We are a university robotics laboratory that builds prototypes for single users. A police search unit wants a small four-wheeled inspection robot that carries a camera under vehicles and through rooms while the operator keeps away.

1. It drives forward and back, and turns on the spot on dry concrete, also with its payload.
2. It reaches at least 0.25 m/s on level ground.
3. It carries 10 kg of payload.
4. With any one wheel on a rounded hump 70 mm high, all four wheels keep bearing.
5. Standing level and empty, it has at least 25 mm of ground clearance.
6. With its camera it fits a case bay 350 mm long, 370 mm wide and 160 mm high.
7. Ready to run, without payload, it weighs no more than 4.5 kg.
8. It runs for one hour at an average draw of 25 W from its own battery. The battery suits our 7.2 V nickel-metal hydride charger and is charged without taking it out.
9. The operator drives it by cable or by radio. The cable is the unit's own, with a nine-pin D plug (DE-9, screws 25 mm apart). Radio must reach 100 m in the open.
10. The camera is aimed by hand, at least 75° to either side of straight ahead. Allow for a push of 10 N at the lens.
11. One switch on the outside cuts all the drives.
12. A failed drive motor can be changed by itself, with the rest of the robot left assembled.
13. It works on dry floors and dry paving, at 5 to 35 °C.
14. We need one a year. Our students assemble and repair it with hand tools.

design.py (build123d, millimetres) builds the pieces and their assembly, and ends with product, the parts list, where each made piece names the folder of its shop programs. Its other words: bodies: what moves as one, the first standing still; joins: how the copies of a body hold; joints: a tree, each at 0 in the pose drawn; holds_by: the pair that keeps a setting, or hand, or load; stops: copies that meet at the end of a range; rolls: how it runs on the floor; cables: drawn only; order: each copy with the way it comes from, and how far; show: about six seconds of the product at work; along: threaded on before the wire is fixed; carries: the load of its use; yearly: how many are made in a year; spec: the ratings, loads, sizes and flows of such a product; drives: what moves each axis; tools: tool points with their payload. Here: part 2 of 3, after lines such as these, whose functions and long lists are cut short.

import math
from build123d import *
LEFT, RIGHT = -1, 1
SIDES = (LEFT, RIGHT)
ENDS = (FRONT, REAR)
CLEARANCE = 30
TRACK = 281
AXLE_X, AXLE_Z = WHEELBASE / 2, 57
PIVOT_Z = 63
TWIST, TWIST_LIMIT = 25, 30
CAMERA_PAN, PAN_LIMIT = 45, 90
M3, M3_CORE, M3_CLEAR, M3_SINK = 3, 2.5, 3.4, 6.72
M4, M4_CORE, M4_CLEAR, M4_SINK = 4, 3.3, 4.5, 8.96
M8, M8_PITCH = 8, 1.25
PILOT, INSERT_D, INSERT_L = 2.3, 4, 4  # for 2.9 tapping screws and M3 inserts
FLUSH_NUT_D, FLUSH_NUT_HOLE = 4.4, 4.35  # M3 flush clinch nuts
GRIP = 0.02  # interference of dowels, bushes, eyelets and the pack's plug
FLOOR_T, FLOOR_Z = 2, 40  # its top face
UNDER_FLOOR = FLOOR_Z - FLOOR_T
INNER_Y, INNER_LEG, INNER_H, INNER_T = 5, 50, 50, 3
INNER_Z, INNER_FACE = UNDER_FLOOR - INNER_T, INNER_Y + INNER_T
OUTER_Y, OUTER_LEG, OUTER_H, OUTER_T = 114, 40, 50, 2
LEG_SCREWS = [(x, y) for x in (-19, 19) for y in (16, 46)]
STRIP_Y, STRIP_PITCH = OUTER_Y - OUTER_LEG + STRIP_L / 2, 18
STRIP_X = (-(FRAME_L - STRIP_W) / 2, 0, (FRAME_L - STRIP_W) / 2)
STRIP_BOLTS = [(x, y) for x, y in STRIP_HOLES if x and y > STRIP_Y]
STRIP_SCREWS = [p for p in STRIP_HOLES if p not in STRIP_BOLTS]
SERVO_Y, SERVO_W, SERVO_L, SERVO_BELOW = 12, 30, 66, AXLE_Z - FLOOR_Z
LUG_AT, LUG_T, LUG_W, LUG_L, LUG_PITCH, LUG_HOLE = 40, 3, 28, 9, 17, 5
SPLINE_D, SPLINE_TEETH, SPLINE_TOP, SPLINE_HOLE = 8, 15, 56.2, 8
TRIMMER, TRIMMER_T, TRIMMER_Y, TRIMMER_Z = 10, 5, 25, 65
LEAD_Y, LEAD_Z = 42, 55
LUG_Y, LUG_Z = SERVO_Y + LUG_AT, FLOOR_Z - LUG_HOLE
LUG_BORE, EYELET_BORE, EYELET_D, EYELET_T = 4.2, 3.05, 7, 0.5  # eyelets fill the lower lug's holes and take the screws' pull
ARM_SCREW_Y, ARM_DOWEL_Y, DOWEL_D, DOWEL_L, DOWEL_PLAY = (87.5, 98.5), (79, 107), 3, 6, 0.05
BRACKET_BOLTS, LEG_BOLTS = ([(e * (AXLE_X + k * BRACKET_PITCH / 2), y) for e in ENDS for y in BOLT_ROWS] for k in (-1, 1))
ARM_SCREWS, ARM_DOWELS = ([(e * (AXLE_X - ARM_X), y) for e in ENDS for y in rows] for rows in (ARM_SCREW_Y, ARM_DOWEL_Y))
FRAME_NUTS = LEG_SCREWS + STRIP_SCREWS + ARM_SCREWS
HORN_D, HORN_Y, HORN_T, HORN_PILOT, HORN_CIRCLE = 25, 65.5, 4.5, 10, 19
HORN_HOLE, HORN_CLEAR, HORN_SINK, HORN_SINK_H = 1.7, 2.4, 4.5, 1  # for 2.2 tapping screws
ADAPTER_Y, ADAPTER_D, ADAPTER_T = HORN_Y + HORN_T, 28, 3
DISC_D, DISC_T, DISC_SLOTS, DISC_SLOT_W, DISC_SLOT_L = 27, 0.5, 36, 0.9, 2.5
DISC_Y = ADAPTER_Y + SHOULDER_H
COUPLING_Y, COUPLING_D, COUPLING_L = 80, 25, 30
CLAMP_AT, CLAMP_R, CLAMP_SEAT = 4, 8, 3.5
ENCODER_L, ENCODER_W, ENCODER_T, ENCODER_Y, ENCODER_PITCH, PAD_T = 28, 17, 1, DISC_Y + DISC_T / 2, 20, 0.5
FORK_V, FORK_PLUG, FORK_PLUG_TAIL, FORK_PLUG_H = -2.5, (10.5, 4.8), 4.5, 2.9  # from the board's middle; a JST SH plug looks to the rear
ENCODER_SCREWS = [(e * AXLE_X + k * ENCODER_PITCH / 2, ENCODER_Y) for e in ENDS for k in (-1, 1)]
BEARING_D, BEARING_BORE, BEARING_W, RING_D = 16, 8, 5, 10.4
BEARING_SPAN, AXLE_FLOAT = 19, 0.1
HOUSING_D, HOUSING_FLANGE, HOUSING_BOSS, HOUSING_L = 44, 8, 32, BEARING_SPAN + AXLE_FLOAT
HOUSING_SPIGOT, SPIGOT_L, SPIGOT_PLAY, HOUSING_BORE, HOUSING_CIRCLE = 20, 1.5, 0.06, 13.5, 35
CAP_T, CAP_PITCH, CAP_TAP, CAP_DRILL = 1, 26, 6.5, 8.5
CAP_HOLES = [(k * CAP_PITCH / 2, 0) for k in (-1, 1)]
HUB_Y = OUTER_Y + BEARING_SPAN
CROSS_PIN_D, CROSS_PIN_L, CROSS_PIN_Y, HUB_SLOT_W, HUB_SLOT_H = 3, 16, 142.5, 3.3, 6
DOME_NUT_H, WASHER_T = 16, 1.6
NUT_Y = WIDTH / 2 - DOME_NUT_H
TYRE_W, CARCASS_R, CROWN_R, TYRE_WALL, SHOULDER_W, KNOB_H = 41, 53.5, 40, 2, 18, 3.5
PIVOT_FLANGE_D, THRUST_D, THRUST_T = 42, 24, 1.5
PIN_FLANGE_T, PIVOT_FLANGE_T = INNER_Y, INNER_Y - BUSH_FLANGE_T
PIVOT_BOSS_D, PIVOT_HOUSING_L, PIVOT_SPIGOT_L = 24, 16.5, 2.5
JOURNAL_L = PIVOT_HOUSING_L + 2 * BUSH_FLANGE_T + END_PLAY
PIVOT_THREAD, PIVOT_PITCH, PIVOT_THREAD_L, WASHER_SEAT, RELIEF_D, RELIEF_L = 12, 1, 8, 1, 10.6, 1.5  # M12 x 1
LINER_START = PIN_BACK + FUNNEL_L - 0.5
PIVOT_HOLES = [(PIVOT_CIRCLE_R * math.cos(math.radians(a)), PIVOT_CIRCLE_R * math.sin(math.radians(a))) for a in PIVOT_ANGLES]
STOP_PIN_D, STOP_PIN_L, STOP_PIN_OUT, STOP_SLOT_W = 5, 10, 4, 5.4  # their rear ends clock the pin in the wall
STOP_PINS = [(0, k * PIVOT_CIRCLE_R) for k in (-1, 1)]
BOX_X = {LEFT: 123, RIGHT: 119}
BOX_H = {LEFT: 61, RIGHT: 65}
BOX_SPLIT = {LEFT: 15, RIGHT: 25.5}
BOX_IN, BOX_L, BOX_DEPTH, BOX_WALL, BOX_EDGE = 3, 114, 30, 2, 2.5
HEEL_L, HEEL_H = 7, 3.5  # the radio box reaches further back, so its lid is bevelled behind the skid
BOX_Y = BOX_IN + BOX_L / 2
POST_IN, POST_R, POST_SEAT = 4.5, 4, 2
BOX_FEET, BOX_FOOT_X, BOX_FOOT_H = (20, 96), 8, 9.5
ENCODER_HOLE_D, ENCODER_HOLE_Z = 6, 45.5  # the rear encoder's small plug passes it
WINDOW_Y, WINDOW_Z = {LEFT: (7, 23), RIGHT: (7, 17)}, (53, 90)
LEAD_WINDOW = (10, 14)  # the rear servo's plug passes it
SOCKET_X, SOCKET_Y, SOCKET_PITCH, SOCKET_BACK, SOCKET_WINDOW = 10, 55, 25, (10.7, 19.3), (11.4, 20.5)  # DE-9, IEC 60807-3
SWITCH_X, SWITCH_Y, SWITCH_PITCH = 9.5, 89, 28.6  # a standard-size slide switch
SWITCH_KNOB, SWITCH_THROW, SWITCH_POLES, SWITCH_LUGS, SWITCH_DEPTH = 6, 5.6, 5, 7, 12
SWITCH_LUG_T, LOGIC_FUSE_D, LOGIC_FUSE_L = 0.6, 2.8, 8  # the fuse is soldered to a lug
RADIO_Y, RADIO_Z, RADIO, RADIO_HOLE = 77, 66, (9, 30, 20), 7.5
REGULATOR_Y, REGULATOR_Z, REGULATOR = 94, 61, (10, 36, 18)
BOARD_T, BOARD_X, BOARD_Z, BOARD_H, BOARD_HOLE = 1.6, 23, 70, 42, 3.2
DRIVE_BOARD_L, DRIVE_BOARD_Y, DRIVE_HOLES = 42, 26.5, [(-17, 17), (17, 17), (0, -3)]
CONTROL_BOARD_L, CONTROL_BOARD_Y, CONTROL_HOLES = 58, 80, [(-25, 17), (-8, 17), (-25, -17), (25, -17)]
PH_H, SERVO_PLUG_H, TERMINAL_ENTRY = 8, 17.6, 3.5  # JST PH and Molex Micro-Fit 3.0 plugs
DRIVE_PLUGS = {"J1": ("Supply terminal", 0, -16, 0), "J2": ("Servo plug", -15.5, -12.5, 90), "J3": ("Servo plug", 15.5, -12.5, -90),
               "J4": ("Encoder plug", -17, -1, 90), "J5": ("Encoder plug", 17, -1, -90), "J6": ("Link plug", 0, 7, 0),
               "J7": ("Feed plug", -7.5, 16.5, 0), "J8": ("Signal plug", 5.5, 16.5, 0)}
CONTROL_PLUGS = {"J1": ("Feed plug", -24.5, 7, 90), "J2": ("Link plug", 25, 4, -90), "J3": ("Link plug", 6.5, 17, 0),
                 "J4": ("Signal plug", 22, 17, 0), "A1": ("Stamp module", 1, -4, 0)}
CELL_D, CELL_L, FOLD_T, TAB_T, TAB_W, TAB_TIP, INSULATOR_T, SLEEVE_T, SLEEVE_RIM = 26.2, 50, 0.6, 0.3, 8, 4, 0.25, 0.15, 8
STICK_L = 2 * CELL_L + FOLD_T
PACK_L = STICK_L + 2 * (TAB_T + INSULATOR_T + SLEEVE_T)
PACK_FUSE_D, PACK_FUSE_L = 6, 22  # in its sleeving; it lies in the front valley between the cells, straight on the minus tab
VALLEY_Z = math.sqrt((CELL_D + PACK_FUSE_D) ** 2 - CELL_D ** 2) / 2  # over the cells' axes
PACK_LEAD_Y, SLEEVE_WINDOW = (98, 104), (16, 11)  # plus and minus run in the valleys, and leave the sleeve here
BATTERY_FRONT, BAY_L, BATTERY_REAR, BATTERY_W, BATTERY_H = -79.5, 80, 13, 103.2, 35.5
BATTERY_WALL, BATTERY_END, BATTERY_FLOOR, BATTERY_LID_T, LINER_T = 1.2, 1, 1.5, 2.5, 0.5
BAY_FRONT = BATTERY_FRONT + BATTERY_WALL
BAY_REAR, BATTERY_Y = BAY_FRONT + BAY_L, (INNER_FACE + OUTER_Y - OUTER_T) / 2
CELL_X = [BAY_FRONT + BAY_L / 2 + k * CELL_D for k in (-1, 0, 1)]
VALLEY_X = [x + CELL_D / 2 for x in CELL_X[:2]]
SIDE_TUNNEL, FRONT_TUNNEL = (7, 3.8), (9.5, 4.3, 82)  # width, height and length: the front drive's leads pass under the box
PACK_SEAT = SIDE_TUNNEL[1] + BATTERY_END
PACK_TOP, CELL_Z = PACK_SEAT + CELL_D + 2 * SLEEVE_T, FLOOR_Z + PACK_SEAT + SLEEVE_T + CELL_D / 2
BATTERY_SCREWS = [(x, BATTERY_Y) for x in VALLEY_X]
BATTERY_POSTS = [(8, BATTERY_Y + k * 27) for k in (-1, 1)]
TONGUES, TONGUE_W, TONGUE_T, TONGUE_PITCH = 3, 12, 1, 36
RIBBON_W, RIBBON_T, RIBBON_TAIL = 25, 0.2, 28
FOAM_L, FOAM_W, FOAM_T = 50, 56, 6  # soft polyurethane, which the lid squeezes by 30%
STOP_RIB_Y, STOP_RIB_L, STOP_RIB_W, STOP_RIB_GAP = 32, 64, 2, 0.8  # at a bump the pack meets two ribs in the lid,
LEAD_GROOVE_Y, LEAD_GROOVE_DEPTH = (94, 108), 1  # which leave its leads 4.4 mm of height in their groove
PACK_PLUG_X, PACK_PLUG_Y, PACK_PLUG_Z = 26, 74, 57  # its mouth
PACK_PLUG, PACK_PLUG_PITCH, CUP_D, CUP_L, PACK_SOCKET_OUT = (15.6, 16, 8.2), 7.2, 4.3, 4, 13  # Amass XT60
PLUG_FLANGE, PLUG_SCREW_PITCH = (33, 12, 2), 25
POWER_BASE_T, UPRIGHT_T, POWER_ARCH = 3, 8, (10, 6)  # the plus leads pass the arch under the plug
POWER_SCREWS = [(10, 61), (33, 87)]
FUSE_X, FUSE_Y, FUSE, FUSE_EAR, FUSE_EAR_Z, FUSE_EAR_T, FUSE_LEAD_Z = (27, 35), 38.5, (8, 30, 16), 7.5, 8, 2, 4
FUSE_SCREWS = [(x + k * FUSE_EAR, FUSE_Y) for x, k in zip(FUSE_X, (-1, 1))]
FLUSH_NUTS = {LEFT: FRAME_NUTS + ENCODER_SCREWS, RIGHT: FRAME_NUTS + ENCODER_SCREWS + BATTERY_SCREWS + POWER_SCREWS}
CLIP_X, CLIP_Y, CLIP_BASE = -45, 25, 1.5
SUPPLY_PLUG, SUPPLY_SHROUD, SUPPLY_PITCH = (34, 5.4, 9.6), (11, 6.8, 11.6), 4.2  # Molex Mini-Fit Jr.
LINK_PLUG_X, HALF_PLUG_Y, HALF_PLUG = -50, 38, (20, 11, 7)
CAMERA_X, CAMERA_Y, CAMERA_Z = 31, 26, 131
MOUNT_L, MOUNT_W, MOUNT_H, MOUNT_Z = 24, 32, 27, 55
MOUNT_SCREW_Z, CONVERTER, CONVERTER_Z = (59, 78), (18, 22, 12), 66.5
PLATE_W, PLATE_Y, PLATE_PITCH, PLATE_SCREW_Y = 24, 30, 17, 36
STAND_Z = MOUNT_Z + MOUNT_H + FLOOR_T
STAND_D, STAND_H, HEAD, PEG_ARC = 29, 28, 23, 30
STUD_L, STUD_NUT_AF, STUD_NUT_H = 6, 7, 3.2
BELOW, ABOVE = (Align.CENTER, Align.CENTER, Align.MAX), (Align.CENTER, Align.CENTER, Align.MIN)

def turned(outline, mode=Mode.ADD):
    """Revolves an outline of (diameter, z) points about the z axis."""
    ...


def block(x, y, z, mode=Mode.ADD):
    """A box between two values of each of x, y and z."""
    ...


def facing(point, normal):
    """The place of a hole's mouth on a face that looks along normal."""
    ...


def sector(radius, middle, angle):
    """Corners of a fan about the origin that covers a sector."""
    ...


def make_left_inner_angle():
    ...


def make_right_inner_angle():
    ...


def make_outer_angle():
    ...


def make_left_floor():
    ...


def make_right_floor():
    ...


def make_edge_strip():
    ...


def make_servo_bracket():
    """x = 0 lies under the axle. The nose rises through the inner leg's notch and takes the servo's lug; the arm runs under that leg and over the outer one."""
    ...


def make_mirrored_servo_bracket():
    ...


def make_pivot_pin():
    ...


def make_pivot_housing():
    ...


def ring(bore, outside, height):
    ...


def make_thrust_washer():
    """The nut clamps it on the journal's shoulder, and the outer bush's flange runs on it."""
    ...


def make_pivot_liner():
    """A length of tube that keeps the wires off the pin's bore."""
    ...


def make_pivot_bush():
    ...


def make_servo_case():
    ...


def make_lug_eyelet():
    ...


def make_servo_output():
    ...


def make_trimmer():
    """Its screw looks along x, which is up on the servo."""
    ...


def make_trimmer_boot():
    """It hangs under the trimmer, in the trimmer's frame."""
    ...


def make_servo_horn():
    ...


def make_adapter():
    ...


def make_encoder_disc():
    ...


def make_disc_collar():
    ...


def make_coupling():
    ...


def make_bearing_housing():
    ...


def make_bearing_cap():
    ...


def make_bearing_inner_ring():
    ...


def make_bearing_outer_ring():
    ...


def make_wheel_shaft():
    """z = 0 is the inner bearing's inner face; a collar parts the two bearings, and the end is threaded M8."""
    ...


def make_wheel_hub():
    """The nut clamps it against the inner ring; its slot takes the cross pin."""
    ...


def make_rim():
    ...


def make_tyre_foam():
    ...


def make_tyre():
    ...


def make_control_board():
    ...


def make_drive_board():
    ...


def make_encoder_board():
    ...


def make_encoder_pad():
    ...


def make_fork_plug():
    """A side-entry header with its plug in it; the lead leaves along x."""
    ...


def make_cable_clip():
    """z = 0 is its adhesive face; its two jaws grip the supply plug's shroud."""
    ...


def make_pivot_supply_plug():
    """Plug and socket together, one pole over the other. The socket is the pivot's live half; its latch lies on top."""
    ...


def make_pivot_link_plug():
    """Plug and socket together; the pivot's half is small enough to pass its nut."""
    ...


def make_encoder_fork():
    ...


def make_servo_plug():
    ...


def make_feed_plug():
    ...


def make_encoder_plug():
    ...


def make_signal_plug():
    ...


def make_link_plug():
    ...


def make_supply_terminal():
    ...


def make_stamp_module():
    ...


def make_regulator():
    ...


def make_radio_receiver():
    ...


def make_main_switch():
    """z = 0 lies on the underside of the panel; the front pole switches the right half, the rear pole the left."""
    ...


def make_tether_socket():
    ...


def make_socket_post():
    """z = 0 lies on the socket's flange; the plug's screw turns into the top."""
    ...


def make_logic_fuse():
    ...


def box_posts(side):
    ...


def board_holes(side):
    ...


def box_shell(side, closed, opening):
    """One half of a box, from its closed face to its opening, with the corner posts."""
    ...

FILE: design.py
def box_body(side):
    with BuildPart() as body:
        add(box_shell(side, 0, BOX_SPLIT[side]))
        with Locations(*[facing((BOX_SPLIT[side], y, z), (1, 0, 0)) for y, z in box_posts(side)]):
            Hole(PILOT / 2, 9)
        with Locations(*[(BOX_FOOT_X, side * y, 0) for y in BOX_FEET]):
            Cylinder(3.5, BOX_FOOT_H, align=ABOVE)
            Box(BOX_FOOT_X - 1, 3, BOX_FOOT_H, align=(Align.MAX, Align.CENTER, Align.MIN))
            Hole(PILOT / 2, BOX_FOOT_H - 1.2)
        (y0, y1), (z0, z1) = WINDOW_Y[side], WINDOW_Z
        with BuildSketch(Plane.YZ):
            with Locations((side * (y0 + y1) / 2, (z0 + z1) / 2 - FLOOR_Z)):
                RectangleRounded(y1 - y0, z1 - z0, 2)
            with Locations((side * LEAD_Y, BOARD_Z + DRIVE_PLUGS["J2"][2] - FLOOR_Z)):
                RectangleRounded(*LEAD_WINDOW, 2)
            with Locations((side * ENCODER_Y + FORK_PLUG[1] - FORK_V, ENCODER_HOLE_Z - FLOOR_Z)):
                Circle(ENCODER_HOLE_D / 2)
        extrude(amount=BOX_WALL, mode=Mode.SUBTRACT)
    return body.part


def make_control_box():
    top = BOX_H[RIGHT]
    with BuildPart() as box:
        add(box_body(RIGHT))
        with Locations((SOCKET_X, SOCKET_Y, top)):
            with GridLocations(0, SOCKET_PITCH, 1, 2):
                Hole(BOARD_HOLE / 2, BOX_WALL)
            for size in (SOCKET_WINDOW, (BOARD_HOLE, SOCKET_PITCH)):
                Box(*size, BOX_WALL, align=BELOW, mode=Mode.SUBTRACT)
        with Locations((SWITCH_X, SWITCH_Y, top)):
            Box(SWITCH_KNOB + 1, SWITCH_KNOB + SWITCH_THROW + 1.4, BOX_WALL, align=BELOW, mode=Mode.SUBTRACT)
            with GridLocations(0, SWITCH_PITCH, 1, 2):
                Hole(M3_CLEAR / 2, BOX_WALL)
    return box.part


def make_radio_box():
    with BuildPart() as box:
        add(box_body(LEFT))
        with Locations(facing((0, -RADIO_Y, RADIO_Z - FLOOR_Z), (-1, 0, 0))):
            Hole(M3_CLEAR / 2, BOX_WALL)
    return box.part


def box_lid(side):
    split, height = BOX_SPLIT[side], BOX_H[side]
    with BuildPart() as lid:
        add(box_shell(side, BOX_DEPTH, split))
        with Locations(*[facing((BOX_DEPTH, y, z), (1, 0, 0)) for y, z in box_posts(side)]):
            CounterBoreHole(M3_CLEAR / 2, 3, BOX_DEPTH - split - POST_SEAT)
        # lips that locate it in the box
        for wall, way in ((BOX_WALL, 1), (height - BOX_WALL, -1)):
            span = (side * (BOX_Y - 15), side * (BOX_Y + 15))
            block((split, split + 2), span, (wall, wall + way * 1.5))
            block((split - 1.5, split), span, (wall + way * 0.3, wall + way * 1.5))
        with Locations(*[facing((BOARD_X, y, z - FLOOR_Z), (-1, 0, 0)) for y, z in board_holes(side)]):
            Cylinder(3.6, BOX_DEPTH - BOX_WALL - BOARD_X, align=BELOW)
            Hole(INSERT_D / 2, INSERT_L + 1)
    return lid.part


def make_control_box_lid():
    return box_lid(RIGHT)


def make_radio_box_lid():
    heel = BOX_DEPTH - HEEL_L
    with BuildPart() as lid:
        add(box_lid(LEFT))
        # the bevel, with its wall behind it; the lower screws' wells open onto it
        for start, low, reach, mode in ((heel - BOX_WALL, BOX_WALL, BOX_L / 2 - POST_IN - POST_R + 0.5, Mode.ADD), (heel, 0, BOX_L / 2, Mode.SUBTRACT)):
            with BuildSketch(Plane.XZ.offset(BOX_Y)):
                Polygon((start, low), (start + HEEL_L, low), (start + HEEL_L, low + HEEL_H), align=None)
            extrude(amount=reach, both=True, mode=mode)
        with Locations(*[(heel, y, 0) for y, z in box_posts(LEFT) if z == POST_IN]):
            Box(HEEL_L, 6, POST_IN, align=(Align.MIN, Align.CENTER, Align.MIN), mode=Mode.SUBTRACT)
    return lid.part


# Battery: x = 0 lies under the pivot, y = 0 in the middle of the half
def make_battery_box():
    """Only the pack lies in it: the robot's own wires pass under and behind it."""
    half, rear, (side_w, side_h), (front_w, front_h, front_l) = BATTERY_W / 2, BAY_REAR + BATTERY_END, SIDE_TUNNEL, FRONT_TUNNEL
    with BuildPart() as box:
        block((BATTERY_FRONT, rear), (-half, half), (0, BATTERY_H))
        chamfer(box.faces().sort_by(Axis.X)[-1].edges().filter_by(Axis.Z), 0.4)
        block((BATTERY_FRONT, BAY_FRONT), (-half, half), (0, BATTERY_H + BATTERY_LID_T))
        block((BAY_FRONT, BAY_REAR), (-half, half), (BATTERY_FLOOR, BATTERY_H), Mode.SUBTRACT)
        # ribs under the pack, and the two tunnels
        for y in (-CELL_L / 2, CELL_L / 2, CELL_L - 3):
            block((BAY_FRONT, BAY_REAR), (y - 1, y + 1), (0, PACK_SEAT))
        for wall, span, mode in ((BATTERY_END, (BAY_FRONT, BAY_REAR), Mode.ADD), (0, (BATTERY_FRONT, rear), Mode.SUBTRACT)):
            block(span, (-half, side_w + wall - half), (0, side_h + wall), mode)
            block((span[0], BATTERY_FRONT + front_w + wall), (-half, front_l + wall - half), (0, front_h + wall), mode)
        for x, y in BATTERY_POSTS:
            block((BAY_REAR, x + 4), (y - BATTERY_Y - 4, y - BATTERY_Y + 4), (0, BATTERY_H))
        with Locations(*[(x, y - BATTERY_Y, BATTERY_H) for x, y in BATTERY_POSTS]):
            Hole(INSERT_D / 2, INSERT_L + 1.5)
        with Locations(*[(x, y - BATTERY_Y, BATTERY_FLOOR) for x, y in BATTERY_SCREWS]):
            Hole(M3_CLEAR / 2, BATTERY_FLOOR)
        # room for the ends of the frame's screws
        with Locations(*[(x, y - BATTERY_Y, 0.5) for x, y in FRAME_NUTS if BATTERY_FRONT < x < rear]):
            Hole(FLUSH_NUT_D / 2, 0.5)
        with Locations((BATTERY_FRONT + BATTERY_WALL / 2, 0, BATTERY_H)):
            with GridLocations(0, TONGUE_PITCH, 1, TONGUES):
                Box(BATTERY_WALL, TONGUE_W + 1, TONGUE_T + 0.3, align=ABOVE, mode=Mode.SUBTRACT)
        # notches for the ribbon and the pack's leads
        block((BAY_REAR, rear), (-RIBBON_W / 2 - 1, RIBBON_W / 2 + 1), (BATTERY_H - 1, BATTERY_H), Mode.SUBTRACT)
        block((BAY_REAR, rear), [y - BATTERY_Y for y in LEAD_GROOVE_Y], (PACK_TOP - 2, BATTERY_H), Mode.SUBTRACT)
    return box.part


def make_bay_liner():
    """Self-adhesive film on a wall of the frame, from the pack's seat to the lid."""
    with BuildPart() as liner:
        with BuildSketch():
            RectangleRounded(BAY_L - 1, BATTERY_H - PACK_SEAT - 1.5, 2)
        extrude(amount=LINER_T)
    return liner.part


def make_lift_ribbon():
    """Glued to the front wall, it runs under the pack and hangs out over the rear wall."""
    front, low, top, fold = BAY_FRONT, PACK_SEAT - RIBBON_T, BATTERY_H - 1, BAY_REAR + BATTERY_END + 1
    with BuildPart() as ribbon:
        with BuildSketch(Plane.XZ) as run:
            with Locations(((front + BAY_REAR) / 2, low + BATTERY_H)):
                RectangleRounded(BAY_REAR - front, 2 * BATTERY_H, CELL_X[0] - front)
                RectangleRounded(BAY_REAR - front - 2 * RIBBON_T, 2 * (BATTERY_H - RIBBON_T), CELL_X[0] - front - RIBBON_T, mode=Mode.SUBTRACT)
            with Locations((CELL_X[1], top)):
                Rectangle(2 * BATTERY_W, 2 * BATTERY_H, align=(Align.CENTER, Align.MIN), mode=Mode.SUBTRACT)
            Polygon((BAY_REAR - RIBBON_T, top), (fold, top), (fold, top - RIBBON_TAIL), (fold + RIBBON_T, top - RIBBON_TAIL), (fold + RIBBON_T, top + RIBBON_T),
                    (BAY_REAR - RIBBON_T, top + RIBBON_T), align=None)
        extrude(run.sketch, RIBBON_W / 2, both=True)
    return ribbon.part


def pack_outline(height):
    """Round three cells side by side, across y."""
    with BuildSketch(Plane.XZ) as outline:
        SlotCenterToCenter(2 * CELL_D, height)
    return outline.sketch


def make_pack_sleeve():
    """As shrunk: its ends turn in over the insulators, and each lead leaves by a window over its valley."""
    with BuildPart() as sleeve:
        extrude(pack_outline(CELL_D + 2 * SLEEVE_T), PACK_L / 2, both=True)
        extrude(pack_outline(CELL_D), PACK_L / 2 - SLEEVE_T, both=True, mode=Mode.SUBTRACT)
        extrude(pack_outline(CELL_D - 2 * SLEEVE_RIM), PACK_L / 2, both=True, mode=Mode.SUBTRACT)
        with BuildSketch():
            with Locations(*[(x + 5 - CELL_X[1], y - k - BATTERY_Y) for x, y, k in zip(VALLEY_X, PACK_LEAD_Y[::-1], (3, -3))]):
                RectangleRounded(*SLEEVE_WINDOW, 1)
        extrude(amount=CELL_D, mode=Mode.SUBTRACT)
    return sleeve.part


def make_end_insulator():
    with BuildPart() as insulator:
        extrude(pack_outline(CELL_D), INSULATOR_T / 2, both=True)
    return insulator.part


def make_pack_fuse():
    with BuildPart() as fuse:
        Cylinder(PACK_FUSE_D / 2, PACK_FUSE_L, align=ABOVE)
        chamfer(fuse.edges().filter_by(GeomType.CIRCLE), 0.5)
    return fuse.part


def make_battery_lid():
    front = BAY_FRONT + 0.3
    with BuildPart() as lid:
        block((front, BATTERY_REAR), (-BATTERY_W / 2, BATTERY_W / 2), (0, BATTERY_LID_T))
        with Locations((front, 0, 0)):
            with GridLocations(0, TONGUE_PITCH, 1, TONGUES):
                Box(2 * BATTERY_WALL + 0.6, TONGUE_W, TONGUE_T, align=ABOVE)
        with Locations(*[(CELL_X[1], k * STOP_RIB_Y, 0) for k in (-1, 1)]):
            Box(STOP_RIB_L, STOP_RIB_W, BATTERY_H - PACK_TOP - STOP_RIB_GAP, align=BELOW)
        block((VALLEY_X[0], BATTERY_REAR), [y - BATTERY_Y for y in LEAD_GROOVE_Y], (0, LEAD_GROOVE_DEPTH), Mode.SUBTRACT)
        with Locations(*[(x, y - BATTERY_Y, BATTERY_LID_T) for x, y in BATTERY_POSTS]):
            CounterSinkHole(M3_CLEAR / 2, M3_SINK / 2, BATTERY_LID_T, 90)
    return lid.part


def make_battery_pad():
    with BuildPart() as pad:
        with BuildSketch():
            RectangleRounded(FOAM_L, FOAM_W, 3)
        extrude(amount=FOAM_T)
    return pad.part


def make_cell():
    with BuildPart() as cell:
        turned([(0, 0), (CELL_D - 1, 0), (CELL_D, 0.5), (CELL_D, CELL_L - 1.3), (CELL_D - 1, CELL_L - 0.8), (10, CELL_L - 0.8), (10, CELL_L), (0, CELL_L)])
    return cell.part


def make_stick_link():
    """A tab folded double between the two cells of a stick."""
    with BuildPart() as tab:
        Box(TAB_W, FOLD_T, TAB_W)
    return tab.part


def make_cell_link():
    with BuildPart() as tab:
        Box(CELL_D + TAB_W, TAB_T, TAB_W)
    return tab.part


def make_cell_terminal():
    """From a cell's middle to the valley beside it."""
    reach = (CELL_D + PACK_FUSE_D) / 2
    with BuildPart() as tab:
        with BuildSketch(Plane.XZ):
            Polygon((-TAB_W / 2, -TAB_W / 2), (TAB_W / 2, -TAB_W / 2), (reach + TAB_TIP / 2, -TAB_TIP / 2), (reach + TAB_TIP / 2, TAB_TIP / 2), (TAB_W / 2, TAB_W / 2),
                    (-TAB_W / 2, TAB_W / 2), align=None)
        extrude(amount=TAB_T / 2, both=True)
    return tab.part


# Power bracket: x and y as on the right half, z = 0 on the floor
def make_power_bracket():
    """It carries the pack's plug and both fuse holders, so that no pull reaches a soldered joint."""
    (flange_l, flange_h, flange_t), (width, _, height), z = PLUG_FLANGE, PACK_PLUG, PACK_PLUG_Z - FLOOR_Z
    face, heel, ends = PACK_PLUG_X - flange_t, PACK_PLUG_X - flange_t - UPRIGHT_T - 1, (PACK_PLUG_Y - flange_l / 2, PACK_PLUG_Y + flange_l / 2)
    front, rear, seat, inboard = POWER_SCREWS[0][0] - 4.5, FUSE_X[1] + FUSE[0] / 2, FUSE_X[0] - FUSE[0] / 2, FUSE_Y - FUSE[1] / 2
    with BuildPart() as bracket:
        with BuildSketch() as base:
            Polygon((seat, inboard), (rear, inboard), (rear, ends[1] + 1), (heel, ends[1] + 1), (heel, PACK_PLUG_Y + 8), (front, PACK_PLUG_Y - 8), (front, ends[0] - 1),
                    (seat, ends[0] - 1), align=None)
            fillet(base.vertices(), 1)
        extrude(base.sketch, POWER_BASE_T)
        block((face - UPRIGHT_T, face), ends, (0, z + flange_h / 2))
        with Locations(*[(x, y) for x, y in FUSE_SCREWS]):
            Cylinder(3.2, POWER_BASE_T + FUSE_EAR_Z, align=ABOVE)
            Box(FUSE_EAR + 1, 5, POWER_BASE_T, align=ABOVE)
            Hole(PILOT / 2)
        with BuildSketch(Plane.YZ.offset(face)):
            with Locations((PACK_PLUG_Y, z)):
                Rectangle(width + 0.6, height + 0.6)
                with GridLocations(PLUG_SCREW_PITCH, 0, 2, 1):
                    Circle(PILOT / 2)
            with Locations((PACK_PLUG_Y + PACK_PLUG_PITCH / 2, POWER_BASE_T + POWER_ARCH[1] / 2)):
                RectangleRounded(*POWER_ARCH, 1)
        extrude(amount=-UPRIGHT_T, mode=Mode.SUBTRACT)
        with Locations(*POWER_SCREWS):
            Hole(M3_CLEAR / 2)
    return bracket.part


def make_fuse_holder():
    """Its ear looks along x."""
    with BuildPart() as holder:
        Box(FUSE[0], FUSE[1], FUSE[2] - 4, align=ABOVE)
        fillet(holder.edges().filter_by(Axis.Z), 2)
        Box(4, 11, FUSE[2], align=ABOVE)
        with BuildSketch(Plane.XY.offset(FUSE_EAR_Z)):
            SlotCenterPoint((FUSE_EAR / 2, 0), (FUSE_EAR, 0), 7)
            with Locations((FUSE_EAR, 0)):
                Circle(BOARD_HOLE / 2, mode=Mode.SUBTRACT)
        extrude(amount=FUSE_EAR_T)
    return holder.part


def xt60(width, height):
    """The keyed outline, across x."""
    with BuildSketch(Plane.YZ) as outline:
        Rectangle(width, height)
        chamfer(outline.vertices().group_by(Axis.X)[0], height / 4)
    return outline.sketch


def make_battery_plug():
    """The robot's half, with its flange and its solder cups, which are sleeved once wired; x = 0 lies on its mouth."""
    (width, length, height), (flange_l, flange_h, flange_t) = PACK_PLUG, PLUG_FLANGE
    with BuildPart() as part:
        with BuildSketch(Plane.YZ):
            RectangleRounded(flange_l, flange_h, 3)
            with GridLocations(PLUG_SCREW_PITCH, 0, 2, 1):
                Circle(BOARD_HOLE / 2, mode=Mode.SUBTRACT)
        extrude(amount=-flange_t)
        extrude(xt60(width, height), -length)
        extrude(xt60(width - 2, height - 2), -length / 2, mode=Mode.SUBTRACT)
        with Locations(*[facing((-length, k * PACK_PLUG_PITCH / 2, 0), (-1, 0, 0)) for k in (-1, 1)]):
            Cylinder(CUP_D / 2, CUP_L, align=ABOVE)
    return part.part


def make_pack_socket():
    """The pack's half, with shrouded contacts and a cap over its cups; x = 0 lies on the plug's mouth."""
    width, length, height = PACK_PLUG
    with BuildPart() as part:
        extrude(xt60(width, height), PACK_SOCKET_OUT)
        extrude(xt60(width - 2 + GRIP, height - 2 + GRIP), -length / 2)
        # grooves for the fingers
        with Locations((PACK_SOCKET_OUT / 2, 0, 0)):
            with GridLocations(2.5, width, 4, 2):
                Box(1, 0.8, height, mode=Mode.SUBTRACT)
    return part.part


# Camera
def make_camera_bracket():
    """y = 0 lies on the inner wall; the converter slides into the pocket."""
    with BuildPart() as bracket:
        block((-MOUNT_L / 2, MOUNT_L / 2), (-MOUNT_W, 0), (0, MOUNT_H))
        fillet(bracket.edges().filter_by(Axis.Y), 1)
        with Locations((0, CONVERTER[1] / 2 - MOUNT_W - 1, CONVERTER_Z - MOUNT_Z + 0.2)):
            Box(CONVERTER[0] + 0.6, CONVERTER[1], CONVERTER[2] + 0.4, mode=Mode.SUBTRACT)
        with Locations(*[facing((0, 0, z - MOUNT_Z), (0, 1, 0)) for z in MOUNT_SCREW_Z]):
            Hole(INSERT_D / 2, INSERT_L + 1.5)
        with Locations(*[(k * PLATE_PITCH / 2, INNER_FACE - PLATE_SCREW_Y, MOUNT_H) for k in (-1, 1)]):
            Hole(PILOT / 2, 10)
        with Locations((0, INNER_FACE - CAMERA_Y, MOUNT_H)):
            Hole(M4_CLEAR / 2 + 0.25, STUD_L - 1)
        with BuildSketch(Plane.XY.offset(MOUNT_H)):
            with Locations((0, INNER_FACE - CAMERA_Y)):
                RegularPolygon(STUD_NUT_AF / 2 + 0.2, 6, major_radius=False)
        extrude(amount=-STUD_NUT_H - 0.3, mode=Mode.SUBTRACT)
    return bracket.part


def make_camera_plate():
    """The origin lies under the stand."""
    with BuildPart() as plate:
        with BuildSketch():
            with Locations((0, CAMERA_Y - PLATE_Y)):
                RectangleRounded(MOUNT_L + 2, PLATE_W, 2)
            with Locations(*[(k * PLATE_PITCH / 2, CAMERA_Y - PLATE_SCREW_Y) for k in (-1, 1)]):
                Circle(M3_CLEAR / 2, mode=Mode.SUBTRACT)
            Circle(M4_CLEAR / 2, mode=Mode.SUBTRACT)
        extrude(amount=FLOOR_T)
    return plate.part


def make_camera_converter():
    with BuildPart() as converter:
        Box(*CONVERTER)
        fillet(converter.edges().filter_by(Axis.Y), 1)
    return converter.part


def make_camera_stand():
    with BuildPart() as stand:
        turned([(0, -STUD_L), (M4, -STUD_L), (M4, 0), (11, 0), (11, 6.5), (STAND_D - 1, 6.5), (STAND_D, 7.5), (STAND_D, 10), (STAND_D - 3, 10), (STAND_D - 4, 9),
                (9, 10.5), (6, STAND_H - 8), (8, STAND_H - 7), (8, STAND_H), (4, STAND_H), (4, STAND_H - 6), (0, STAND_H - 6)])
        with BuildSketch(Plane.XZ) as rib_side:
            Polygon((2, 8), (STAND_D / 2 - 2, 8), (STAND_D / 2 - 2, 10.5), (3.5, STAND_H - 4), (2.5, STAND_H - 4), align=None)
        rib = extrude(rib_side.sketch, 1, both=True, mode=Mode.PRIVATE)
        with PolarLocations(0, 3, 60):
            add(rib)
        with BuildSketch(Plane.XY.offset(STAND_H)):
            Polygon(*sector(4, 180, 2 * PAN_LIMIT + PEG_ARC), align=None)
        extrude(amount=-1.5, mode=Mode.SUBTRACT)
    return stand.part


def make_camera_head():
    """It looks along -x; z = 0 is the top of the stand."""
    eye = CAMERA_Z - STAND_Z - STAND_H
    with BuildPart() as head:
        with BuildSketch(Plane.XY.offset(-1.3)):
            Circle(3.9)
            Polygon(*sector(4, 180, PEG_ARC), align=None, mode=Mode.INTERSECT)
        extrude(amount=1.3)
        turned([(0, -5.5), (4, -5.5), (4, 0), (8, 0), (8, 2.5), (5, 4.5), (5, eye - HEAD / 2 + 1), (0, eye - HEAD / 2 + 1)])
        with Locations((0, 0, eye)):
            Box(11, HEAD, HEAD)
        fillet(head.edges().filter_by(Axis.X).filter_by(lambda e: abs(e.length - 11) < 1e-3), 5)
        # the seam of its two shells, and the bead round its face
        for x, across, width, mode in ((1.5, HEAD + 0.2, 0.4, Mode.SUBTRACT), (-5.5, HEAD + 0.6, 1, Mode.ADD)):
            with BuildSketch(Plane.YZ.offset(x)):
                with Locations((0, eye)):
                    RectangleRounded(across, across, 5 + (across - HEAD) / 2)
                    RectangleRounded(HEAD - 0.6, HEAD - 0.6, 4.7, mode=Mode.SUBTRACT)
            extrude(amount=width, mode=mode)
        for x, reach, size in ((-5.5, -7, 15), (5.5, 2.5, 19)):
            for at, across, corner in ((x, HEAD - 0.8, 4.6), (x + reach, size, 6)):
                with BuildSketch(Plane.YZ.offset(at)):
                    with Locations((0, eye)):
                        RectangleRounded(across, across, corner)
            loft()
        with Locations(facing((-14.5, 0, eye), (-1, 0, 0))):
            Cylinder(6.8, 2, align=BELOW)
            CounterSinkHole(1.2, 4.5, 2.5, 140)
        # the gap between the lens barrel and its hood
        with BuildSketch(Plane.YZ.offset(-14.5)):
            with Locations((0, eye)):
                Circle(5.7)
                Circle(5.2, mode=Mode.SUBTRACT)
        extrude(amount=0.6, mode=Mode.SUBTRACT)
        with Locations(facing((7, 5, eye + 3), (2, 0, -1))):
            Cylinder(0.6, 26, align=ABOVE)
    return head.part


# Standard parts
def screw(d, length, head, socket=0.0):
    """head: its outline from the shank's top to the axis."""
    with BuildPart() as part:
        turned([(0, -length), (d * 0.78, -length), (d, d * 0.12 - length), *head])
        with BuildSketch(Plane.XY.offset(head[-1][1])):
            if socket:
                RegularPolygon(socket / 2, 6, major_radius=False)
            else:
                Rectangle(d, d / 4)
                Rectangle(d / 4, d)
        extrude(amount=-d * 0.4, mode=Mode.SUBTRACT)
    return part.part


def countersunk_screw(d, length):
    return screw(d, length, [(d, -0.62 * d), (2.24 * d, 0), (0, 0)], d / 2 + 0.5)


def cap_screw(length):
    return screw(M3, length, [(M3, 0), (5.5, 0), (5.5, 2.7), (5, 3), (0, 3)], 2.5)


def button_screw(d, length):
    return screw(d, length, [(d, 0), (1.9 * d, 0), (1.9 * d, 0.08 * d), (1.55 * d, 0.34 * d), (0.9 * d, 0.55 * d), (0, 0.55 * d)], d / 2 + 0.5)


def pan_screw(d, length, across, high):
    return screw(d, length, [(d, 0), (across, 0), (across, 0.45 * high), (0.85 * across, 0.8 * high), (0.57 * across, high), (0, high)])


def nut(d, flats, height):
    with BuildPart() as part:
        with BuildSketch():
            RegularPolygon(flats / 2, 6, major_radius=False)
        extrude(amount=height)
        turned([(d, 0), (flats, 0), (1.2 * flats, 0.075 * flats), (1.2 * flats, height - 0.075 * flats), (flats, height), (d, height)], Mode.INTERSECT)
    return part.part


def make_dome_nut():
    radius = 6.15
    with BuildPart() as part:
        add(nut(M8, 13, 6.4))
        with BuildSketch(Plane.XZ) as cap:
            with BuildLine():
                Polyline((0, DOME_NUT_H), (0, 9.6), (4, 9.6), (4, 6.4), (radius, 6.4), (radius, DOME_NUT_H - radius))
                RadiusArc((radius, DOME_NUT_H - radius), (0, DOME_NUT_H), -radius)
            make_face()
        revolve(cap.sketch, Axis.Z)
    return part.part


def dowel(d, length):
    with BuildPart() as pin:
        Cylinder(d / 2, length, align=ABOVE)
        chamfer(pin.edges().filter_by(GeomType.CIRCLE), d / 10)
    return pin.part


def make_insert():
    with BuildPart() as insert:
        Cylinder(INSERT_D / 2, INSERT_L, align=BELOW)
        Hole(M3 / 2)
    return insert.part


TWISTED = Pos(0, 0, PIVOT_Z) * Rot(0, -TWIST, 0) * Pos(0, 0, -PIVOT_Z)
LEAN = math.atan((AXLE_Z - (TWISTED * Pos(-AXLE_X, 0, AXLE_Z)).position.Z) / TRACK)
HUB_HEIGHT = CROWN_R + KNOB_H + (CARCASS_R - CROWN_R) * math.cos(LEAN)
LEANING = Pos(0, -TRACK / 2, HUB_HEIGHT) * Rot(math.degrees(LEAN), 0, 0) * Pos(0, TRACK / 2, -AXLE_Z)
TRAY = {LEFT: LEANING, RIGHT: LEANING * TWISTED}
HALF = {LEFT: TRAY[LEFT] * Rot(0, 0, 180), RIGHT: TRAY[RIGHT]}  # +y is outward
CORNERS = [(s, e) for s in SIDES for e in ENDS]
STATION = [HALF[s] * Pos(s * e * AXLE_X, 0, 0) for s, e in CORNERS]
OUTWARD = Plane(origin=(0, 0, 0), x_dir=(-1, 0, 0), z_dir=(0, 1, 0)).location
FORWARD = Plane(origin=(0, 0, 0), x_dir=(0, -1, 0), z_dir=(-1, 0, 0)).location
DOWN, REARWARD = Rot(180, 0, 0), Rot(0, 90, 0)
BOX = {s: TRAY[s] * Pos(BOX_X[s], 0, FLOOR_Z) for s in SIDES}
DRIVE_BOARD = {s: TRAY[s] * Pos(BOX_X[s] + BOARD_X, s * DRIVE_BOARD_Y, BOARD_Z) * FORWARD for s in SIDES}
CONTROL_BOARD = TRAY[RIGHT] * Pos(BOX_X[RIGHT] + BOARD_X, CONTROL_BOARD_Y, BOARD_Z) * FORWARD
BOARDS = [(DRIVE_BOARD[LEFT], DRIVE_PLUGS), (DRIVE_BOARD[RIGHT], DRIVE_PLUGS), (CONTROL_BOARD, CONTROL_PLUGS)]
PIN = TRAY[RIGHT] * Pos(0, INNER_Y - PIN_FLANGE_T, PIVOT_Z) * Rot(90, 0, 0)
SLEEVE = TRAY[LEFT] * Pos(0, PIVOT_FLANGE_T - INNER_Y, PIVOT_Z) * Rot(90, 0, 0)
STAND = TRAY[LEFT] * Pos(CAMERA_X, -CAMERA_Y, STAND_Z)
CAMERA = STAND * Pos(0, 0, STAND_H) * Rot(0, 0, CAMERA_PAN)
SWITCH = BOX[RIGHT] * Pos(SWITCH_X, SWITCH_Y, BOX_H[RIGHT] - BOX_WALL)
SOCKET = BOX[RIGHT] * Pos(SOCKET_X, SOCKET_Y, BOX_H[RIGHT])
ENCODER_BOARD = [TRAY[s] * Pos(e * AXLE_X, s * ENCODER_Y - FORK_V, FLOOR_Z + PAD_T) for s, e in CORNERS]
BATTERY_PLUG = TRAY[RIGHT] * Pos(PACK_PLUG_X, PACK_PLUG_Y, PACK_PLUG_Z)
PACK_MIDDLE = TRAY[RIGHT] * Pos(CELL_X[1], BATTERY_Y, CELL_Z)
REGULATOR_X = {LEFT: BOX_DEPTH - BOX_WALL - REGULATOR[0] / 2, RIGHT: BOX_WALL + REGULATOR[0] / 2}
PACK_END, TERMINAL_TILT = (STICK_L + TAB_T) / 2, math.degrees(math.atan2(VALLEY_Z, CELL_D / 2))
LID_Z = FLOOR_Z + BATTERY_H
SUPPLY_Z = [FLOOR_Z + CLIP_BASE + (SUPPLY_SHROUD[2] + k * SUPPLY_PITCH) / 2 for k in (-1, 1)]  # minus and plus
LUG_MIDDLE = SWITCH_DEPTH - 2  # of a switch lug, under the panel


def on_axles(y, *places):
    """Places on the four axles, y out from the centre plane."""
    return [at * Pos(0, y, AXLE_Z) * OUTWARD * p for at in STATION for p in places or [Pos()]]


def on_halves(points, z, turn=Pos()):
    return [TRAY[s] * Pos(x, s * y, z) * turn for s in SIDES for x, y in points]


def circle_of(diameter, turn=Pos()):
    return [Rot(0, 0, 45 + 90 * k) * Pos(diameter / 2, 0, 0) * turn for k in range(4)]


def plugs(piece):
    return [at * Pos(u, v, BOARD_T) * Rot(0, 0, turn) for at, parts in BOARDS for name, u, v, turn in parts.values() if name == piece]


def copies(piece, places):
    return [at * piece for at in places]


if __name__ == "__main__":
    sunk = {length: countersunk_screw(M3, length) for length in (5, 6, 10, 14)}
    pan = {length: pan_screw(M3, length, 5.6, 2.4) for length in (4, 5, 6, 8)}
    m3_nut, insert, tapping = nut(M3, 5.5, 2.4), make_insert(), pan_screw(2.9, 9.5, 5.5, 2.4)
    tyres = [at * Rot(0, 0, TWIST if s == RIGHT else 0) for at, (s, e) in zip(on_axles(TRACK / 2), CORNERS)]
    bearings = on_axles(OUTER_Y, Pos(), Pos(0, 0, BEARING_SPAN - BEARING_W))
    lugs = [Pos(k * LUG_PITCH / 2, LUG_Z - AXLE_Z) for k in (-1, 1)]
    bosses = [TRAY[s] * Pos(BOX_X[s] + BOARD_X, y, z) * FORWARD for s in SIDES for y, z in board_holes(s)]
    mount_screws = [TRAY[LEFT] * Pos(CAMERA_X, -INNER_Y, z) * OUTWARD for z in MOUNT_SCREW_Z]
    cells = [TRAY[RIGHT] * Pos(x, BATTERY_Y, CELL_Z) * Rot(way * -90, 0, 0) * Pos(0, 0, z) for x, way in zip(CELL_X, (1, -1, 1)) for z in (-STICK_L / 2, FOLD_T / 2)]
    trimmers = [TRAY[s] * Pos(e * (AXLE_X + SERVO_W / 2), s * TRIMMER_Y, TRIMMER_Z) * Rot(0, 0, 90 + 90 * e) * Rot(0, -90, 0) for s, e in CORNERS]
    liners = [TRAY[RIGHT] * Pos(CELL_X[1], y, LID_Z - (BATTERY_H - PACK_SEAT) / 2) * Rot(turn, 0, 0) for y, turn in ((INNER_FACE, -90), (OUTER_Y - OUTER_T, 90))]

    assembly = Compound(children=[
        HALF[LEFT] * Pos(0, INNER_Y, INNER_Z) * make_left_inner_angle(),  # Left inner angle-1
        HALF[RIGHT] * Pos(0, INNER_Y, INNER_Z) * make_right_inner_angle(),  # Right inner angle-1
        TRAY[LEFT] * Pos(0, 0, UNDER_FLOOR) * make_left_floor(),  # Left floor-1
        TRAY[RIGHT] * Pos(0, 0, UNDER_FLOOR) * make_right_floor(),  # Right floor-1
        *copies(ring(M3, FLUSH_NUT_D, FLOOR_T), [TRAY[s] * Pos(x, s * y, UNDER_FLOOR) for s in SIDES for x, y in FLUSH_NUTS[s]]),  # Flush nut
        *copies(make_outer_angle(), [HALF[s] * Pos(0, OUTER_Y, CLEARANCE) * Rot(0, 0, 180) for s in SIDES]),  # Outer angle
        *copies(make_edge_strip(), on_halves([(x, STRIP_Y) for x in STRIP_X], CLEARANCE + OUTER_T)),  # Edge strip
        *copies(sunk[5], on_halves(LEG_SCREWS, INNER_Z, DOWN)),  # Leg screw
        *copies(sunk[10], on_halves(LEG_BOLTS, INNER_Z, DOWN)),  # Leg bolt
        *copies(m3_nut, on_halves(LEG_BOLTS, FLOOR_Z)),  # Leg nut
        *copies(sunk[10], on_halves(STRIP_SCREWS, CLEARANCE, DOWN)),  # Strip screw
        *copies(sunk[14], on_halves(STRIP_BOLTS, CLEARANCE, DOWN)),  # Strip bolt
        *copies(m3_nut, on_halves(STRIP_BOLTS, FLOOR_Z)),  # Strip nut
        *copies(make_servo_bracket(), [at * Pos(0, 0, CLEARANCE) for at, (s, e) in zip(STATION, CORNERS) if s != e]),  # Servo bracket
        *copies(make_mirrored_servo_bracket(), [at * Pos(0, 0, CLEARANCE) for at, (s, e) in zip(STATION, CORNERS) if s == e]),  # Mirrored servo bracket
        *copies(dowel(DOWEL_D, DOWEL_L), on_halves(ARM_DOWELS, CLEARANCE)),  # Arm dowel
        *copies(sunk[10], on_halves(ARM_SCREWS, CLEARANCE, DOWN)),  # Arm screw
        *copies(sunk[14], on_halves(BRACKET_BOLTS, CLEARANCE, DOWN)),  # Bracket bolt
        *copies(m3_nut, on_halves(BRACKET_BOLTS, FLOOR_Z)),  # Bracket nut
        PIN * make_pivot_pin(),  # Pivot pin-1
        PIN * Pos(0, 0, LINER_START) * make_pivot_liner(),  # Pivot liner-1
        SLEEVE * make_pivot_housing(),  # Pivot housing-1
        *copies(make_pivot_bush(), [SLEEVE, SLEEVE * Pos(0, 0, PIVOT_HOUSING_L) * DOWN]),  # Pivot bush
        PIN * Pos(0, 0, JOURNAL_L) * make_thrust_washer(),  # Thrust washer-1
        PIN * Pos(0, 0, JOURNAL_L + THRUST_T) * nut(PIVOT_THREAD, 18, 6),  # Pivot nut with thread lock-1
        *copies(dowel(STOP_PIN_D, STOP_PIN_L), [PIN * Pos(x, y, STOP_PIN_OUT - STOP_PIN_L) for x, y in STOP_PINS]),  # Stop pin
        *copies(countersunk_screw(M4, 8), [PIN * Pos(x, y, -PIN_FLANGE_T - INNER_T) * DOWN for x, y in PIVOT_HOLES]),  # Pivot pin screw
        *copies(ring(4.3, 9, 0.8), [SLEEVE * Pos(x, y, PIVOT_FLANGE_T + INNER_T) for x, y in PIVOT_HOLES]),  # Pivot washer
        *copies(button_screw(M4, 8), [SLEEVE * Pos(x, y, PIVOT_FLANGE_T + INNER_T + 0.8) for x, y in PIVOT_HOLES]),  # Pivot housing screw
        *copies(make_servo_case(), on_axles(SERVO_Y)),  # Servo case
        *copies(make_servo_output(), on_axles(SERVO_Y)),  # Servo output
        *copies(make_trimmer(), trimmers),  # Neutral trimmer
        *copies(make_trimmer_boot(), trimmers),  # Trimmer boot
        *copies(make_lug_eyelet(), on_axles(LUG_Y + LUG_T, *[at * DOWN for at in lugs])),  # Lug eyelet
        *copies(cap_screw(10), on_axles(LUG_Y + LUG_T + EYELET_T, *lugs)),  # Lug screw
        *copies(make_servo_horn(), on_axles(HORN_Y)),  # Servo horn
        *copies(button_screw(M3, 8), on_axles(SERVO_Y + SPLINE_TOP + 1)),  # Horn screw
        *copies(make_adapter(), on_axles(ADAPTER_Y)),  # Adapter
        *copies(pan_screw(2.2, 6.5, 4.2, 1.8), on_axles(ADAPTER_Y + ADAPTER_T - HORN_SINK_H, *circle_of(HORN_CIRCLE))),  # Adapter screw
        *copies(make_encoder_disc(), on_axles(DISC_Y)),  # Encoder disc
        *copies(make_disc_collar(), on_axles(DISC_Y + DISC_T)),  # Disc collar
        *copies(make_encoder_pad(), [at * Pos(0, 0, -PAD_T) for at in ENCODER_BOARD]),  # Encoder pad
        *copies(make_encoder_board(), ENCODER_BOARD),  # Encoder board
        *copies(make_encoder_fork(), [at * Pos(0, FORK_V, ENCODER_T) for at in ENCODER_BOARD]),  # Encoder fork
        *copies(make_fork_plug(), [at * Pos(*FORK_PLUG, ENCODER_T) for at in ENCODER_BOARD]),  # Fork plug
        *copies(pan[4], on_halves(ENCODER_SCREWS, FLOOR_Z + PAD_T + ENCODER_T)),  # Encoder screw
        *copies(make_coupling(), on_axles(COUPLING_Y)),  # Coupling
        *copies(cap_screw(10), on_axles(COUPLING_Y, *[Pos(CLAMP_R, CLAMP_SEAT, z) * Rot(-90, 0, 0) for z in (CLAMP_AT, COUPLING_L - CLAMP_AT)])),  # Clamp screw
        *copies(make_bearing_housing(), on_axles(OUTER_Y)),  # Bearing housing
        *copies(sunk[10], on_axles(OUTER_Y - OUTER_T, *circle_of(HOUSING_CIRCLE, DOWN))),  # Housing screw
        *copies(make_bearing_outer_ring(), bearings),  # Bearing outer ring
        *copies(make_bearing_inner_ring(), bearings),  # Bearing inner ring
        *copies(make_bearing_cap(), on_axles(OUTER_Y + HOUSING_L)),  # Bearing cap
        *copies(pan[6], on_axles(OUTER_Y + HOUSING_L + CAP_T, *[Pos(x, y) for x, y in CAP_HOLES])),  # Cap screw
        *copies(make_wheel_shaft(), on_axles(OUTER_Y)),  # Wheel shaft
        *copies(make_wheel_hub(), on_axles(HUB_Y)),  # Wheel hub
        *copies(dowel(CROSS_PIN_D, CROSS_PIN_L), on_axles(CROSS_PIN_Y, Pos(0, CROSS_PIN_L / 2) * Rot(90, 0, 0))),  # Cross pin
        *copies(make_rim(), on_axles(TRACK / 2)),  # Rim
        *copies(make_tyre_foam(), tyres),  # Tyre foam
        *copies(make_tyre(), tyres),  # Tyre
        *copies(ring(8.4, 16, WASHER_T), on_axles(NUT_Y - WASHER_T)),  # Wheel washer
        *copies(make_dome_nut(), on_axles(NUT_Y)),  # Dome nut
        TRAY[RIGHT] * Pos(0, BATTERY_Y, FLOOR_Z) * make_battery_box(),  # Battery box-1
        *copies(pan[4], [TRAY[RIGHT] * Pos(x, y, FLOOR_Z + BATTERY_FLOOR) for x, y in BATTERY_SCREWS]),  # Battery box screw
        *copies(insert, [TRAY[RIGHT] * Pos(x, y, LID_Z) for x, y in BATTERY_POSTS]),  # Battery insert
        *copies(make_bay_liner(), liners),  # Bay liner
        *copies(make_cell(), cells),  # Cell
        *copies(make_stick_link(), [TRAY[RIGHT] * Pos(x, BATTERY_Y, CELL_Z) for x in CELL_X]),  # Stick link
        *copies(make_cell_link(), [TRAY[RIGHT] * Pos(x, BATTERY_Y + way * PACK_END, CELL_Z) for x, way in zip(VALLEY_X, (1, -1))]),  # Cell link
        *copies(make_cell_terminal(), [PACK_MIDDLE * Rot(0, 0, turn) * Pos(-CELL_D, -PACK_END) * Rot(0, -TERMINAL_TILT, 0) for turn in (0, 180)]),  # Cell terminal
        PACK_MIDDLE * Pos(-CELL_D / 2, -STICK_L / 2, VALLEY_Z) * OUTWARD * make_pack_fuse(),  # Pack fuse-1
        *copies(make_end_insulator(), [PACK_MIDDLE * Pos(0, k * (STICK_L / 2 + TAB_T + INSULATOR_T / 2)) for k in (-1, 1)]),  # End insulator
        PACK_MIDDLE * make_pack_sleeve(),  # Pack sleeve-1
        TRAY[RIGHT] * Pos(0, BATTERY_Y, FLOOR_Z) * make_lift_ribbon(),  # Lift ribbon-1
        TRAY[RIGHT] * Pos(0, 0, FLOOR_Z) * make_power_bracket(),  # Power bracket-1
        *copies(pan[5], [TRAY[RIGHT] * Pos(x, y, FLOOR_Z + POWER_BASE_T) for x, y in POWER_SCREWS]),  # Power bracket screw
        *copies(make_fuse_holder(), [TRAY[RIGHT] * Pos(x, FUSE_Y, FLOOR_Z + POWER_BASE_T) * Rot(0, 0, turn) for x, turn in zip(FUSE_X, (180, 0))]),  # Fuse holder
        *copies(tapping, [TRAY[RIGHT] * Pos(x, y, FLOOR_Z + POWER_BASE_T + FUSE_EAR_Z + FUSE_EAR_T) for x, y in FUSE_SCREWS]),  # Fuse holder screw
        BATTERY_PLUG * make_battery_plug(),  # Battery plug-1
        *copies(tapping, [BATTERY_PLUG * Pos(0, k * PLUG_SCREW_PITCH / 2) * REARWARD for k in (-1, 1)]),  # Battery plug screw
        BATTERY_PLUG * make_pack_socket(),  # Pack socket-1
        TRAY[RIGHT] * Pos(CELL_X[1], BATTERY_Y, LID_Z - FOAM_T) * make_battery_pad(),  # Battery pad-1
        TRAY[RIGHT] * Pos(0, BATTERY_Y, LID_Z) * make_battery_lid(),  # Battery lid-1
        *copies(sunk[6], [TRAY[RIGHT] * Pos(x, y, LID_Z + BATTERY_LID_T) for x, y in BATTERY_POSTS]),  # Battery lid screw
        BOX[LEFT] * make_radio_box(),  # Radio box-1
        BOX[LEFT] * make_radio_box_lid(),  # Radio box lid-1
        BOX[RIGHT] * make_control_box(),  # Control box-1
        BOX[RIGHT] * make_control_box_lid(),  # Control box lid-1
        *copies(tapping, [BOX[s] * Pos(BOX_FOOT_X, s * y, -FLOOR_T) * DOWN for s in SIDES for y in BOX_FEET]),  # Box screw
        *copies(tapping, [BOX[s] * Pos(BOX_SPLIT[s] + POST_SEAT, y, z) * REARWARD for s in SIDES for y, z in box_posts(s)]),  # Lid screw
        *copies(make_drive_board(), DRIVE_BOARD.values()),  # Drive board
        CONTROL_BOARD * make_control_board(),  # Control board-1
        *copies(insert, bosses),  # Board insert
        *copies(pan[5], [at * Pos(0, 0, BOARD_T) for at in bosses]),  # Board screw
        *copies(make_supply_terminal(), plugs("Supply terminal")),  # Supply terminal
        *copies(make_servo_plug(), plugs("Servo plug")),  # Servo plug
        *copies(make_encoder_plug(), plugs("Encoder plug")),  # Encoder plug
        *copies(make_link_plug(), plugs("Link plug")),  # Link plug
        *copies(make_feed_plug(), plugs("Feed plug")),  # Feed plug
        *copies(make_signal_plug(), plugs("Signal plug")),  # Signal plug
        *copies(make_stamp_module(), plugs("Stamp module")),  # Stamp module
        *copies(make_regulator(), [BOX[s] * Pos(REGULATOR_X[s], s * REGULATOR_Y, REGULATOR_Z - FLOOR_Z) for s in SIDES]),  # Regulator
        BOX[LEFT] * Pos(BOX_WALL + RADIO[0] / 2, -RADIO_Y, RADIO_Z - FLOOR_Z) * make_radio_receiver(),  # Radio receiver-1
        BOX[LEFT] * Pos(0, -RADIO_Y, RADIO_Z - FLOOR_Z) * FORWARD * pan[8],  # Radio screw-1
        SWITCH * make_main_switch(),  # Main switch-1
        *copies(pan[4], [SWITCH * Pos(0, k * SWITCH_PITCH / 2, BOX_WALL) for k in (-1, 1)]),  # Switch screw
        SOCKET * make_tether_socket(),  # Tether socket-1
        *copies(make_socket_post(), [SOCKET * Pos(0, k * SOCKET_PITCH / 2, 1) for k in (-1, 1)]),  # Socket post
        *copies(m3_nut, [SOCKET * Pos(0, k * SOCKET_PITCH / 2, -BOX_WALL) * DOWN for k in (-1, 1)]),  # Socket nut
        SWITCH * Pos(-SWITCH_POLES / 2, SWITCH_LUGS + SWITCH_LUG_T / 2, -LUG_MIDDLE) * OUTWARD * make_logic_fuse(),  # Logic fuse-1
        TRAY[LEFT] * Pos(CLIP_X, -CLIP_Y, FLOOR_Z) * make_cable_clip(),  # Cable clip-1
        TRAY[LEFT] * Pos(CLIP_X, -CLIP_Y, FLOOR_Z + CLIP_BASE) * make_pivot_supply_plug(),  # Pivot supply plug-1
        TRAY[LEFT] * Pos(LINK_PLUG_X, -HALF_PLUG_Y, FLOOR_Z) * make_pivot_link_plug(),  # Pivot link plug-1
        TRAY[LEFT] * Pos(CAMERA_X, -INNER_FACE, MOUNT_Z) * make_camera_bracket(),  # Camera bracket-1
        *copies(insert, [at * Pos(0, 0, -INNER_T) for at in mount_screws]),  # Camera insert
        *copies(sunk[6], mount_screws),  # Camera bracket screw
        TRAY[LEFT] * Pos(CAMERA_X, CONVERTER[1] / 2 - INNER_FACE - MOUNT_W - 1, CONVERTER_Z) * make_camera_converter(),  # Camera converter-1
        STAND * Pos(0, 0, -FLOOR_T) * make_camera_plate(),  # Camera plate-1
        *copies(tapping, [STAND * Pos(k * PLATE_PITCH / 2, CAMERA_Y - PLATE_SCREW_Y, 0) for k in (-1, 1)]),  # Camera plate screw
        STAND * Pos(0, 0, -FLOOR_T - STUD_NUT_H) * nut(M4, STUD_NUT_AF, STUD_NUT_H),  # Camera nut-1
        STAND * make_camera_stand(),  # Camera stand-1
        CAMERA * make_camera_head(),  # Camera head-1
    ])


# Product
BODY = {LEFT: "left half", RIGHT: "right half"}
WHEELS = ["left front wheel", "left rear wheel", "right front wheel", "right rear wheel"]


def spot(frame, *point):
    return list((frame * Pos(*point)).position)


def toward(frame, *way):
    return list((frame * Pos(*way)).position - frame.position)


def lot(k, *pieces):
    """The k-th lot of each piece's copies; a piece is a name, or a name and its copies in a lot."""
    counted = [(p, 1) if isinstance(p, str) else p for p in pieces]
    return [f"{name}-{k * count + n + 1}" for name, count in counted for n in range(count)]


def by_half(piece, places):
    """A piece's copies on each half, where the halves have unlike numbers of places for it."""
    names = lot(0, (piece, len(places[LEFT]) + len(places[RIGHT])))
    return {LEFT: names[:len(places[LEFT])], RIGHT: names[len(places[LEFT]):]}


def put(names, way=None, travel=20, **more):
    return {"put": names, **({"from": way, "travel": travel} if way else {}), **more}


def unit(name, steps, way, travel):
    return [{"group": name, "steps": steps}, put(["@" + name], way, travel)]


def course(side, points, radius):
    """Stations of a cable on one half: straight runs through points (x, outward, z), joined by bends."""
    p = [Vector(x, side * y, z) for x, y, z in points]
    runs = [b - a for a, b in zip(p, p[1:])]
    cuts = [0, *[radius * math.tan(math.radians(a.get_angle(b)) / 2) for a, b in zip(runs, runs[1:])], 0]
    room = [1, *[min(1, run.length / (a + b or 1)) for run, a, b in zip(runs, cuts, cuts[1:])], 1]
    cuts = [cut * min(a, b) for cut, a, b in zip(cuts, room, room[1:])]
    stations = []
    for k, run in enumerate(runs):
        way, straight = run.normalized(), run.length - cuts[k] - cuts[k + 1]
        ends = [p[k] + way * cuts[k], p[k + 1] - way * cuts[k + 1]]
        for at in ends if straight > 0.2 else ends[k == len(runs) - 1:][:1]:
            stations.append([BODY[side], spot(TRAY[side], *at), toward(TRAY[side], *way)])
    return stations


def cable(d, colour, *courses):
    """courses: a half and its points, for each half that the cable runs on."""
    return {"d": d, "finish": colour + " rubber", "through": [station for side, points in courses for station in course(side, points, BEND * d)]}


SERVO_LEAD, POWER_LEAD, PACK_LEAD, LINK_LEAD, SENSOR_LEAD, THIN_LEAD = 3.6, 2.3, 3, 2.8, 2, 1.3
BEND = 3.05  # in diameters
CHANNEL, SERVO_FACE = (INNER_FACE + SERVO_Y) / 2, AXLE_X + SERVO_W / 2  # between inner wall and servos
BOARD_FACE = {s: BOX_X[s] + BOARD_X - BOARD_T for s in SIDES}
LANE = {s: BOX_X[s] + BOX_WALL + 2 for s in SIDES}  # behind a box's front wall
LEVELS = {"link": 73, "return": 75.8, "right fused": 78.3, "left fused": 80.8, "left switched": 83.3}  # in the right channel


def on_drive(side, ref, height=PH_H):
    return BOARD_FACE[side] - height, DRIVE_BOARD_Y - side * DRIVE_PLUGS[ref][1], BOARD_Z + DRIVE_PLUGS[ref][2]


def on_control(ref):
    return BOARD_FACE[RIGHT] - PH_H, CONTROL_BOARD_Y - CONTROL_PLUGS[ref][1], BOARD_Z + CONTROL_PLUGS[ref][2]
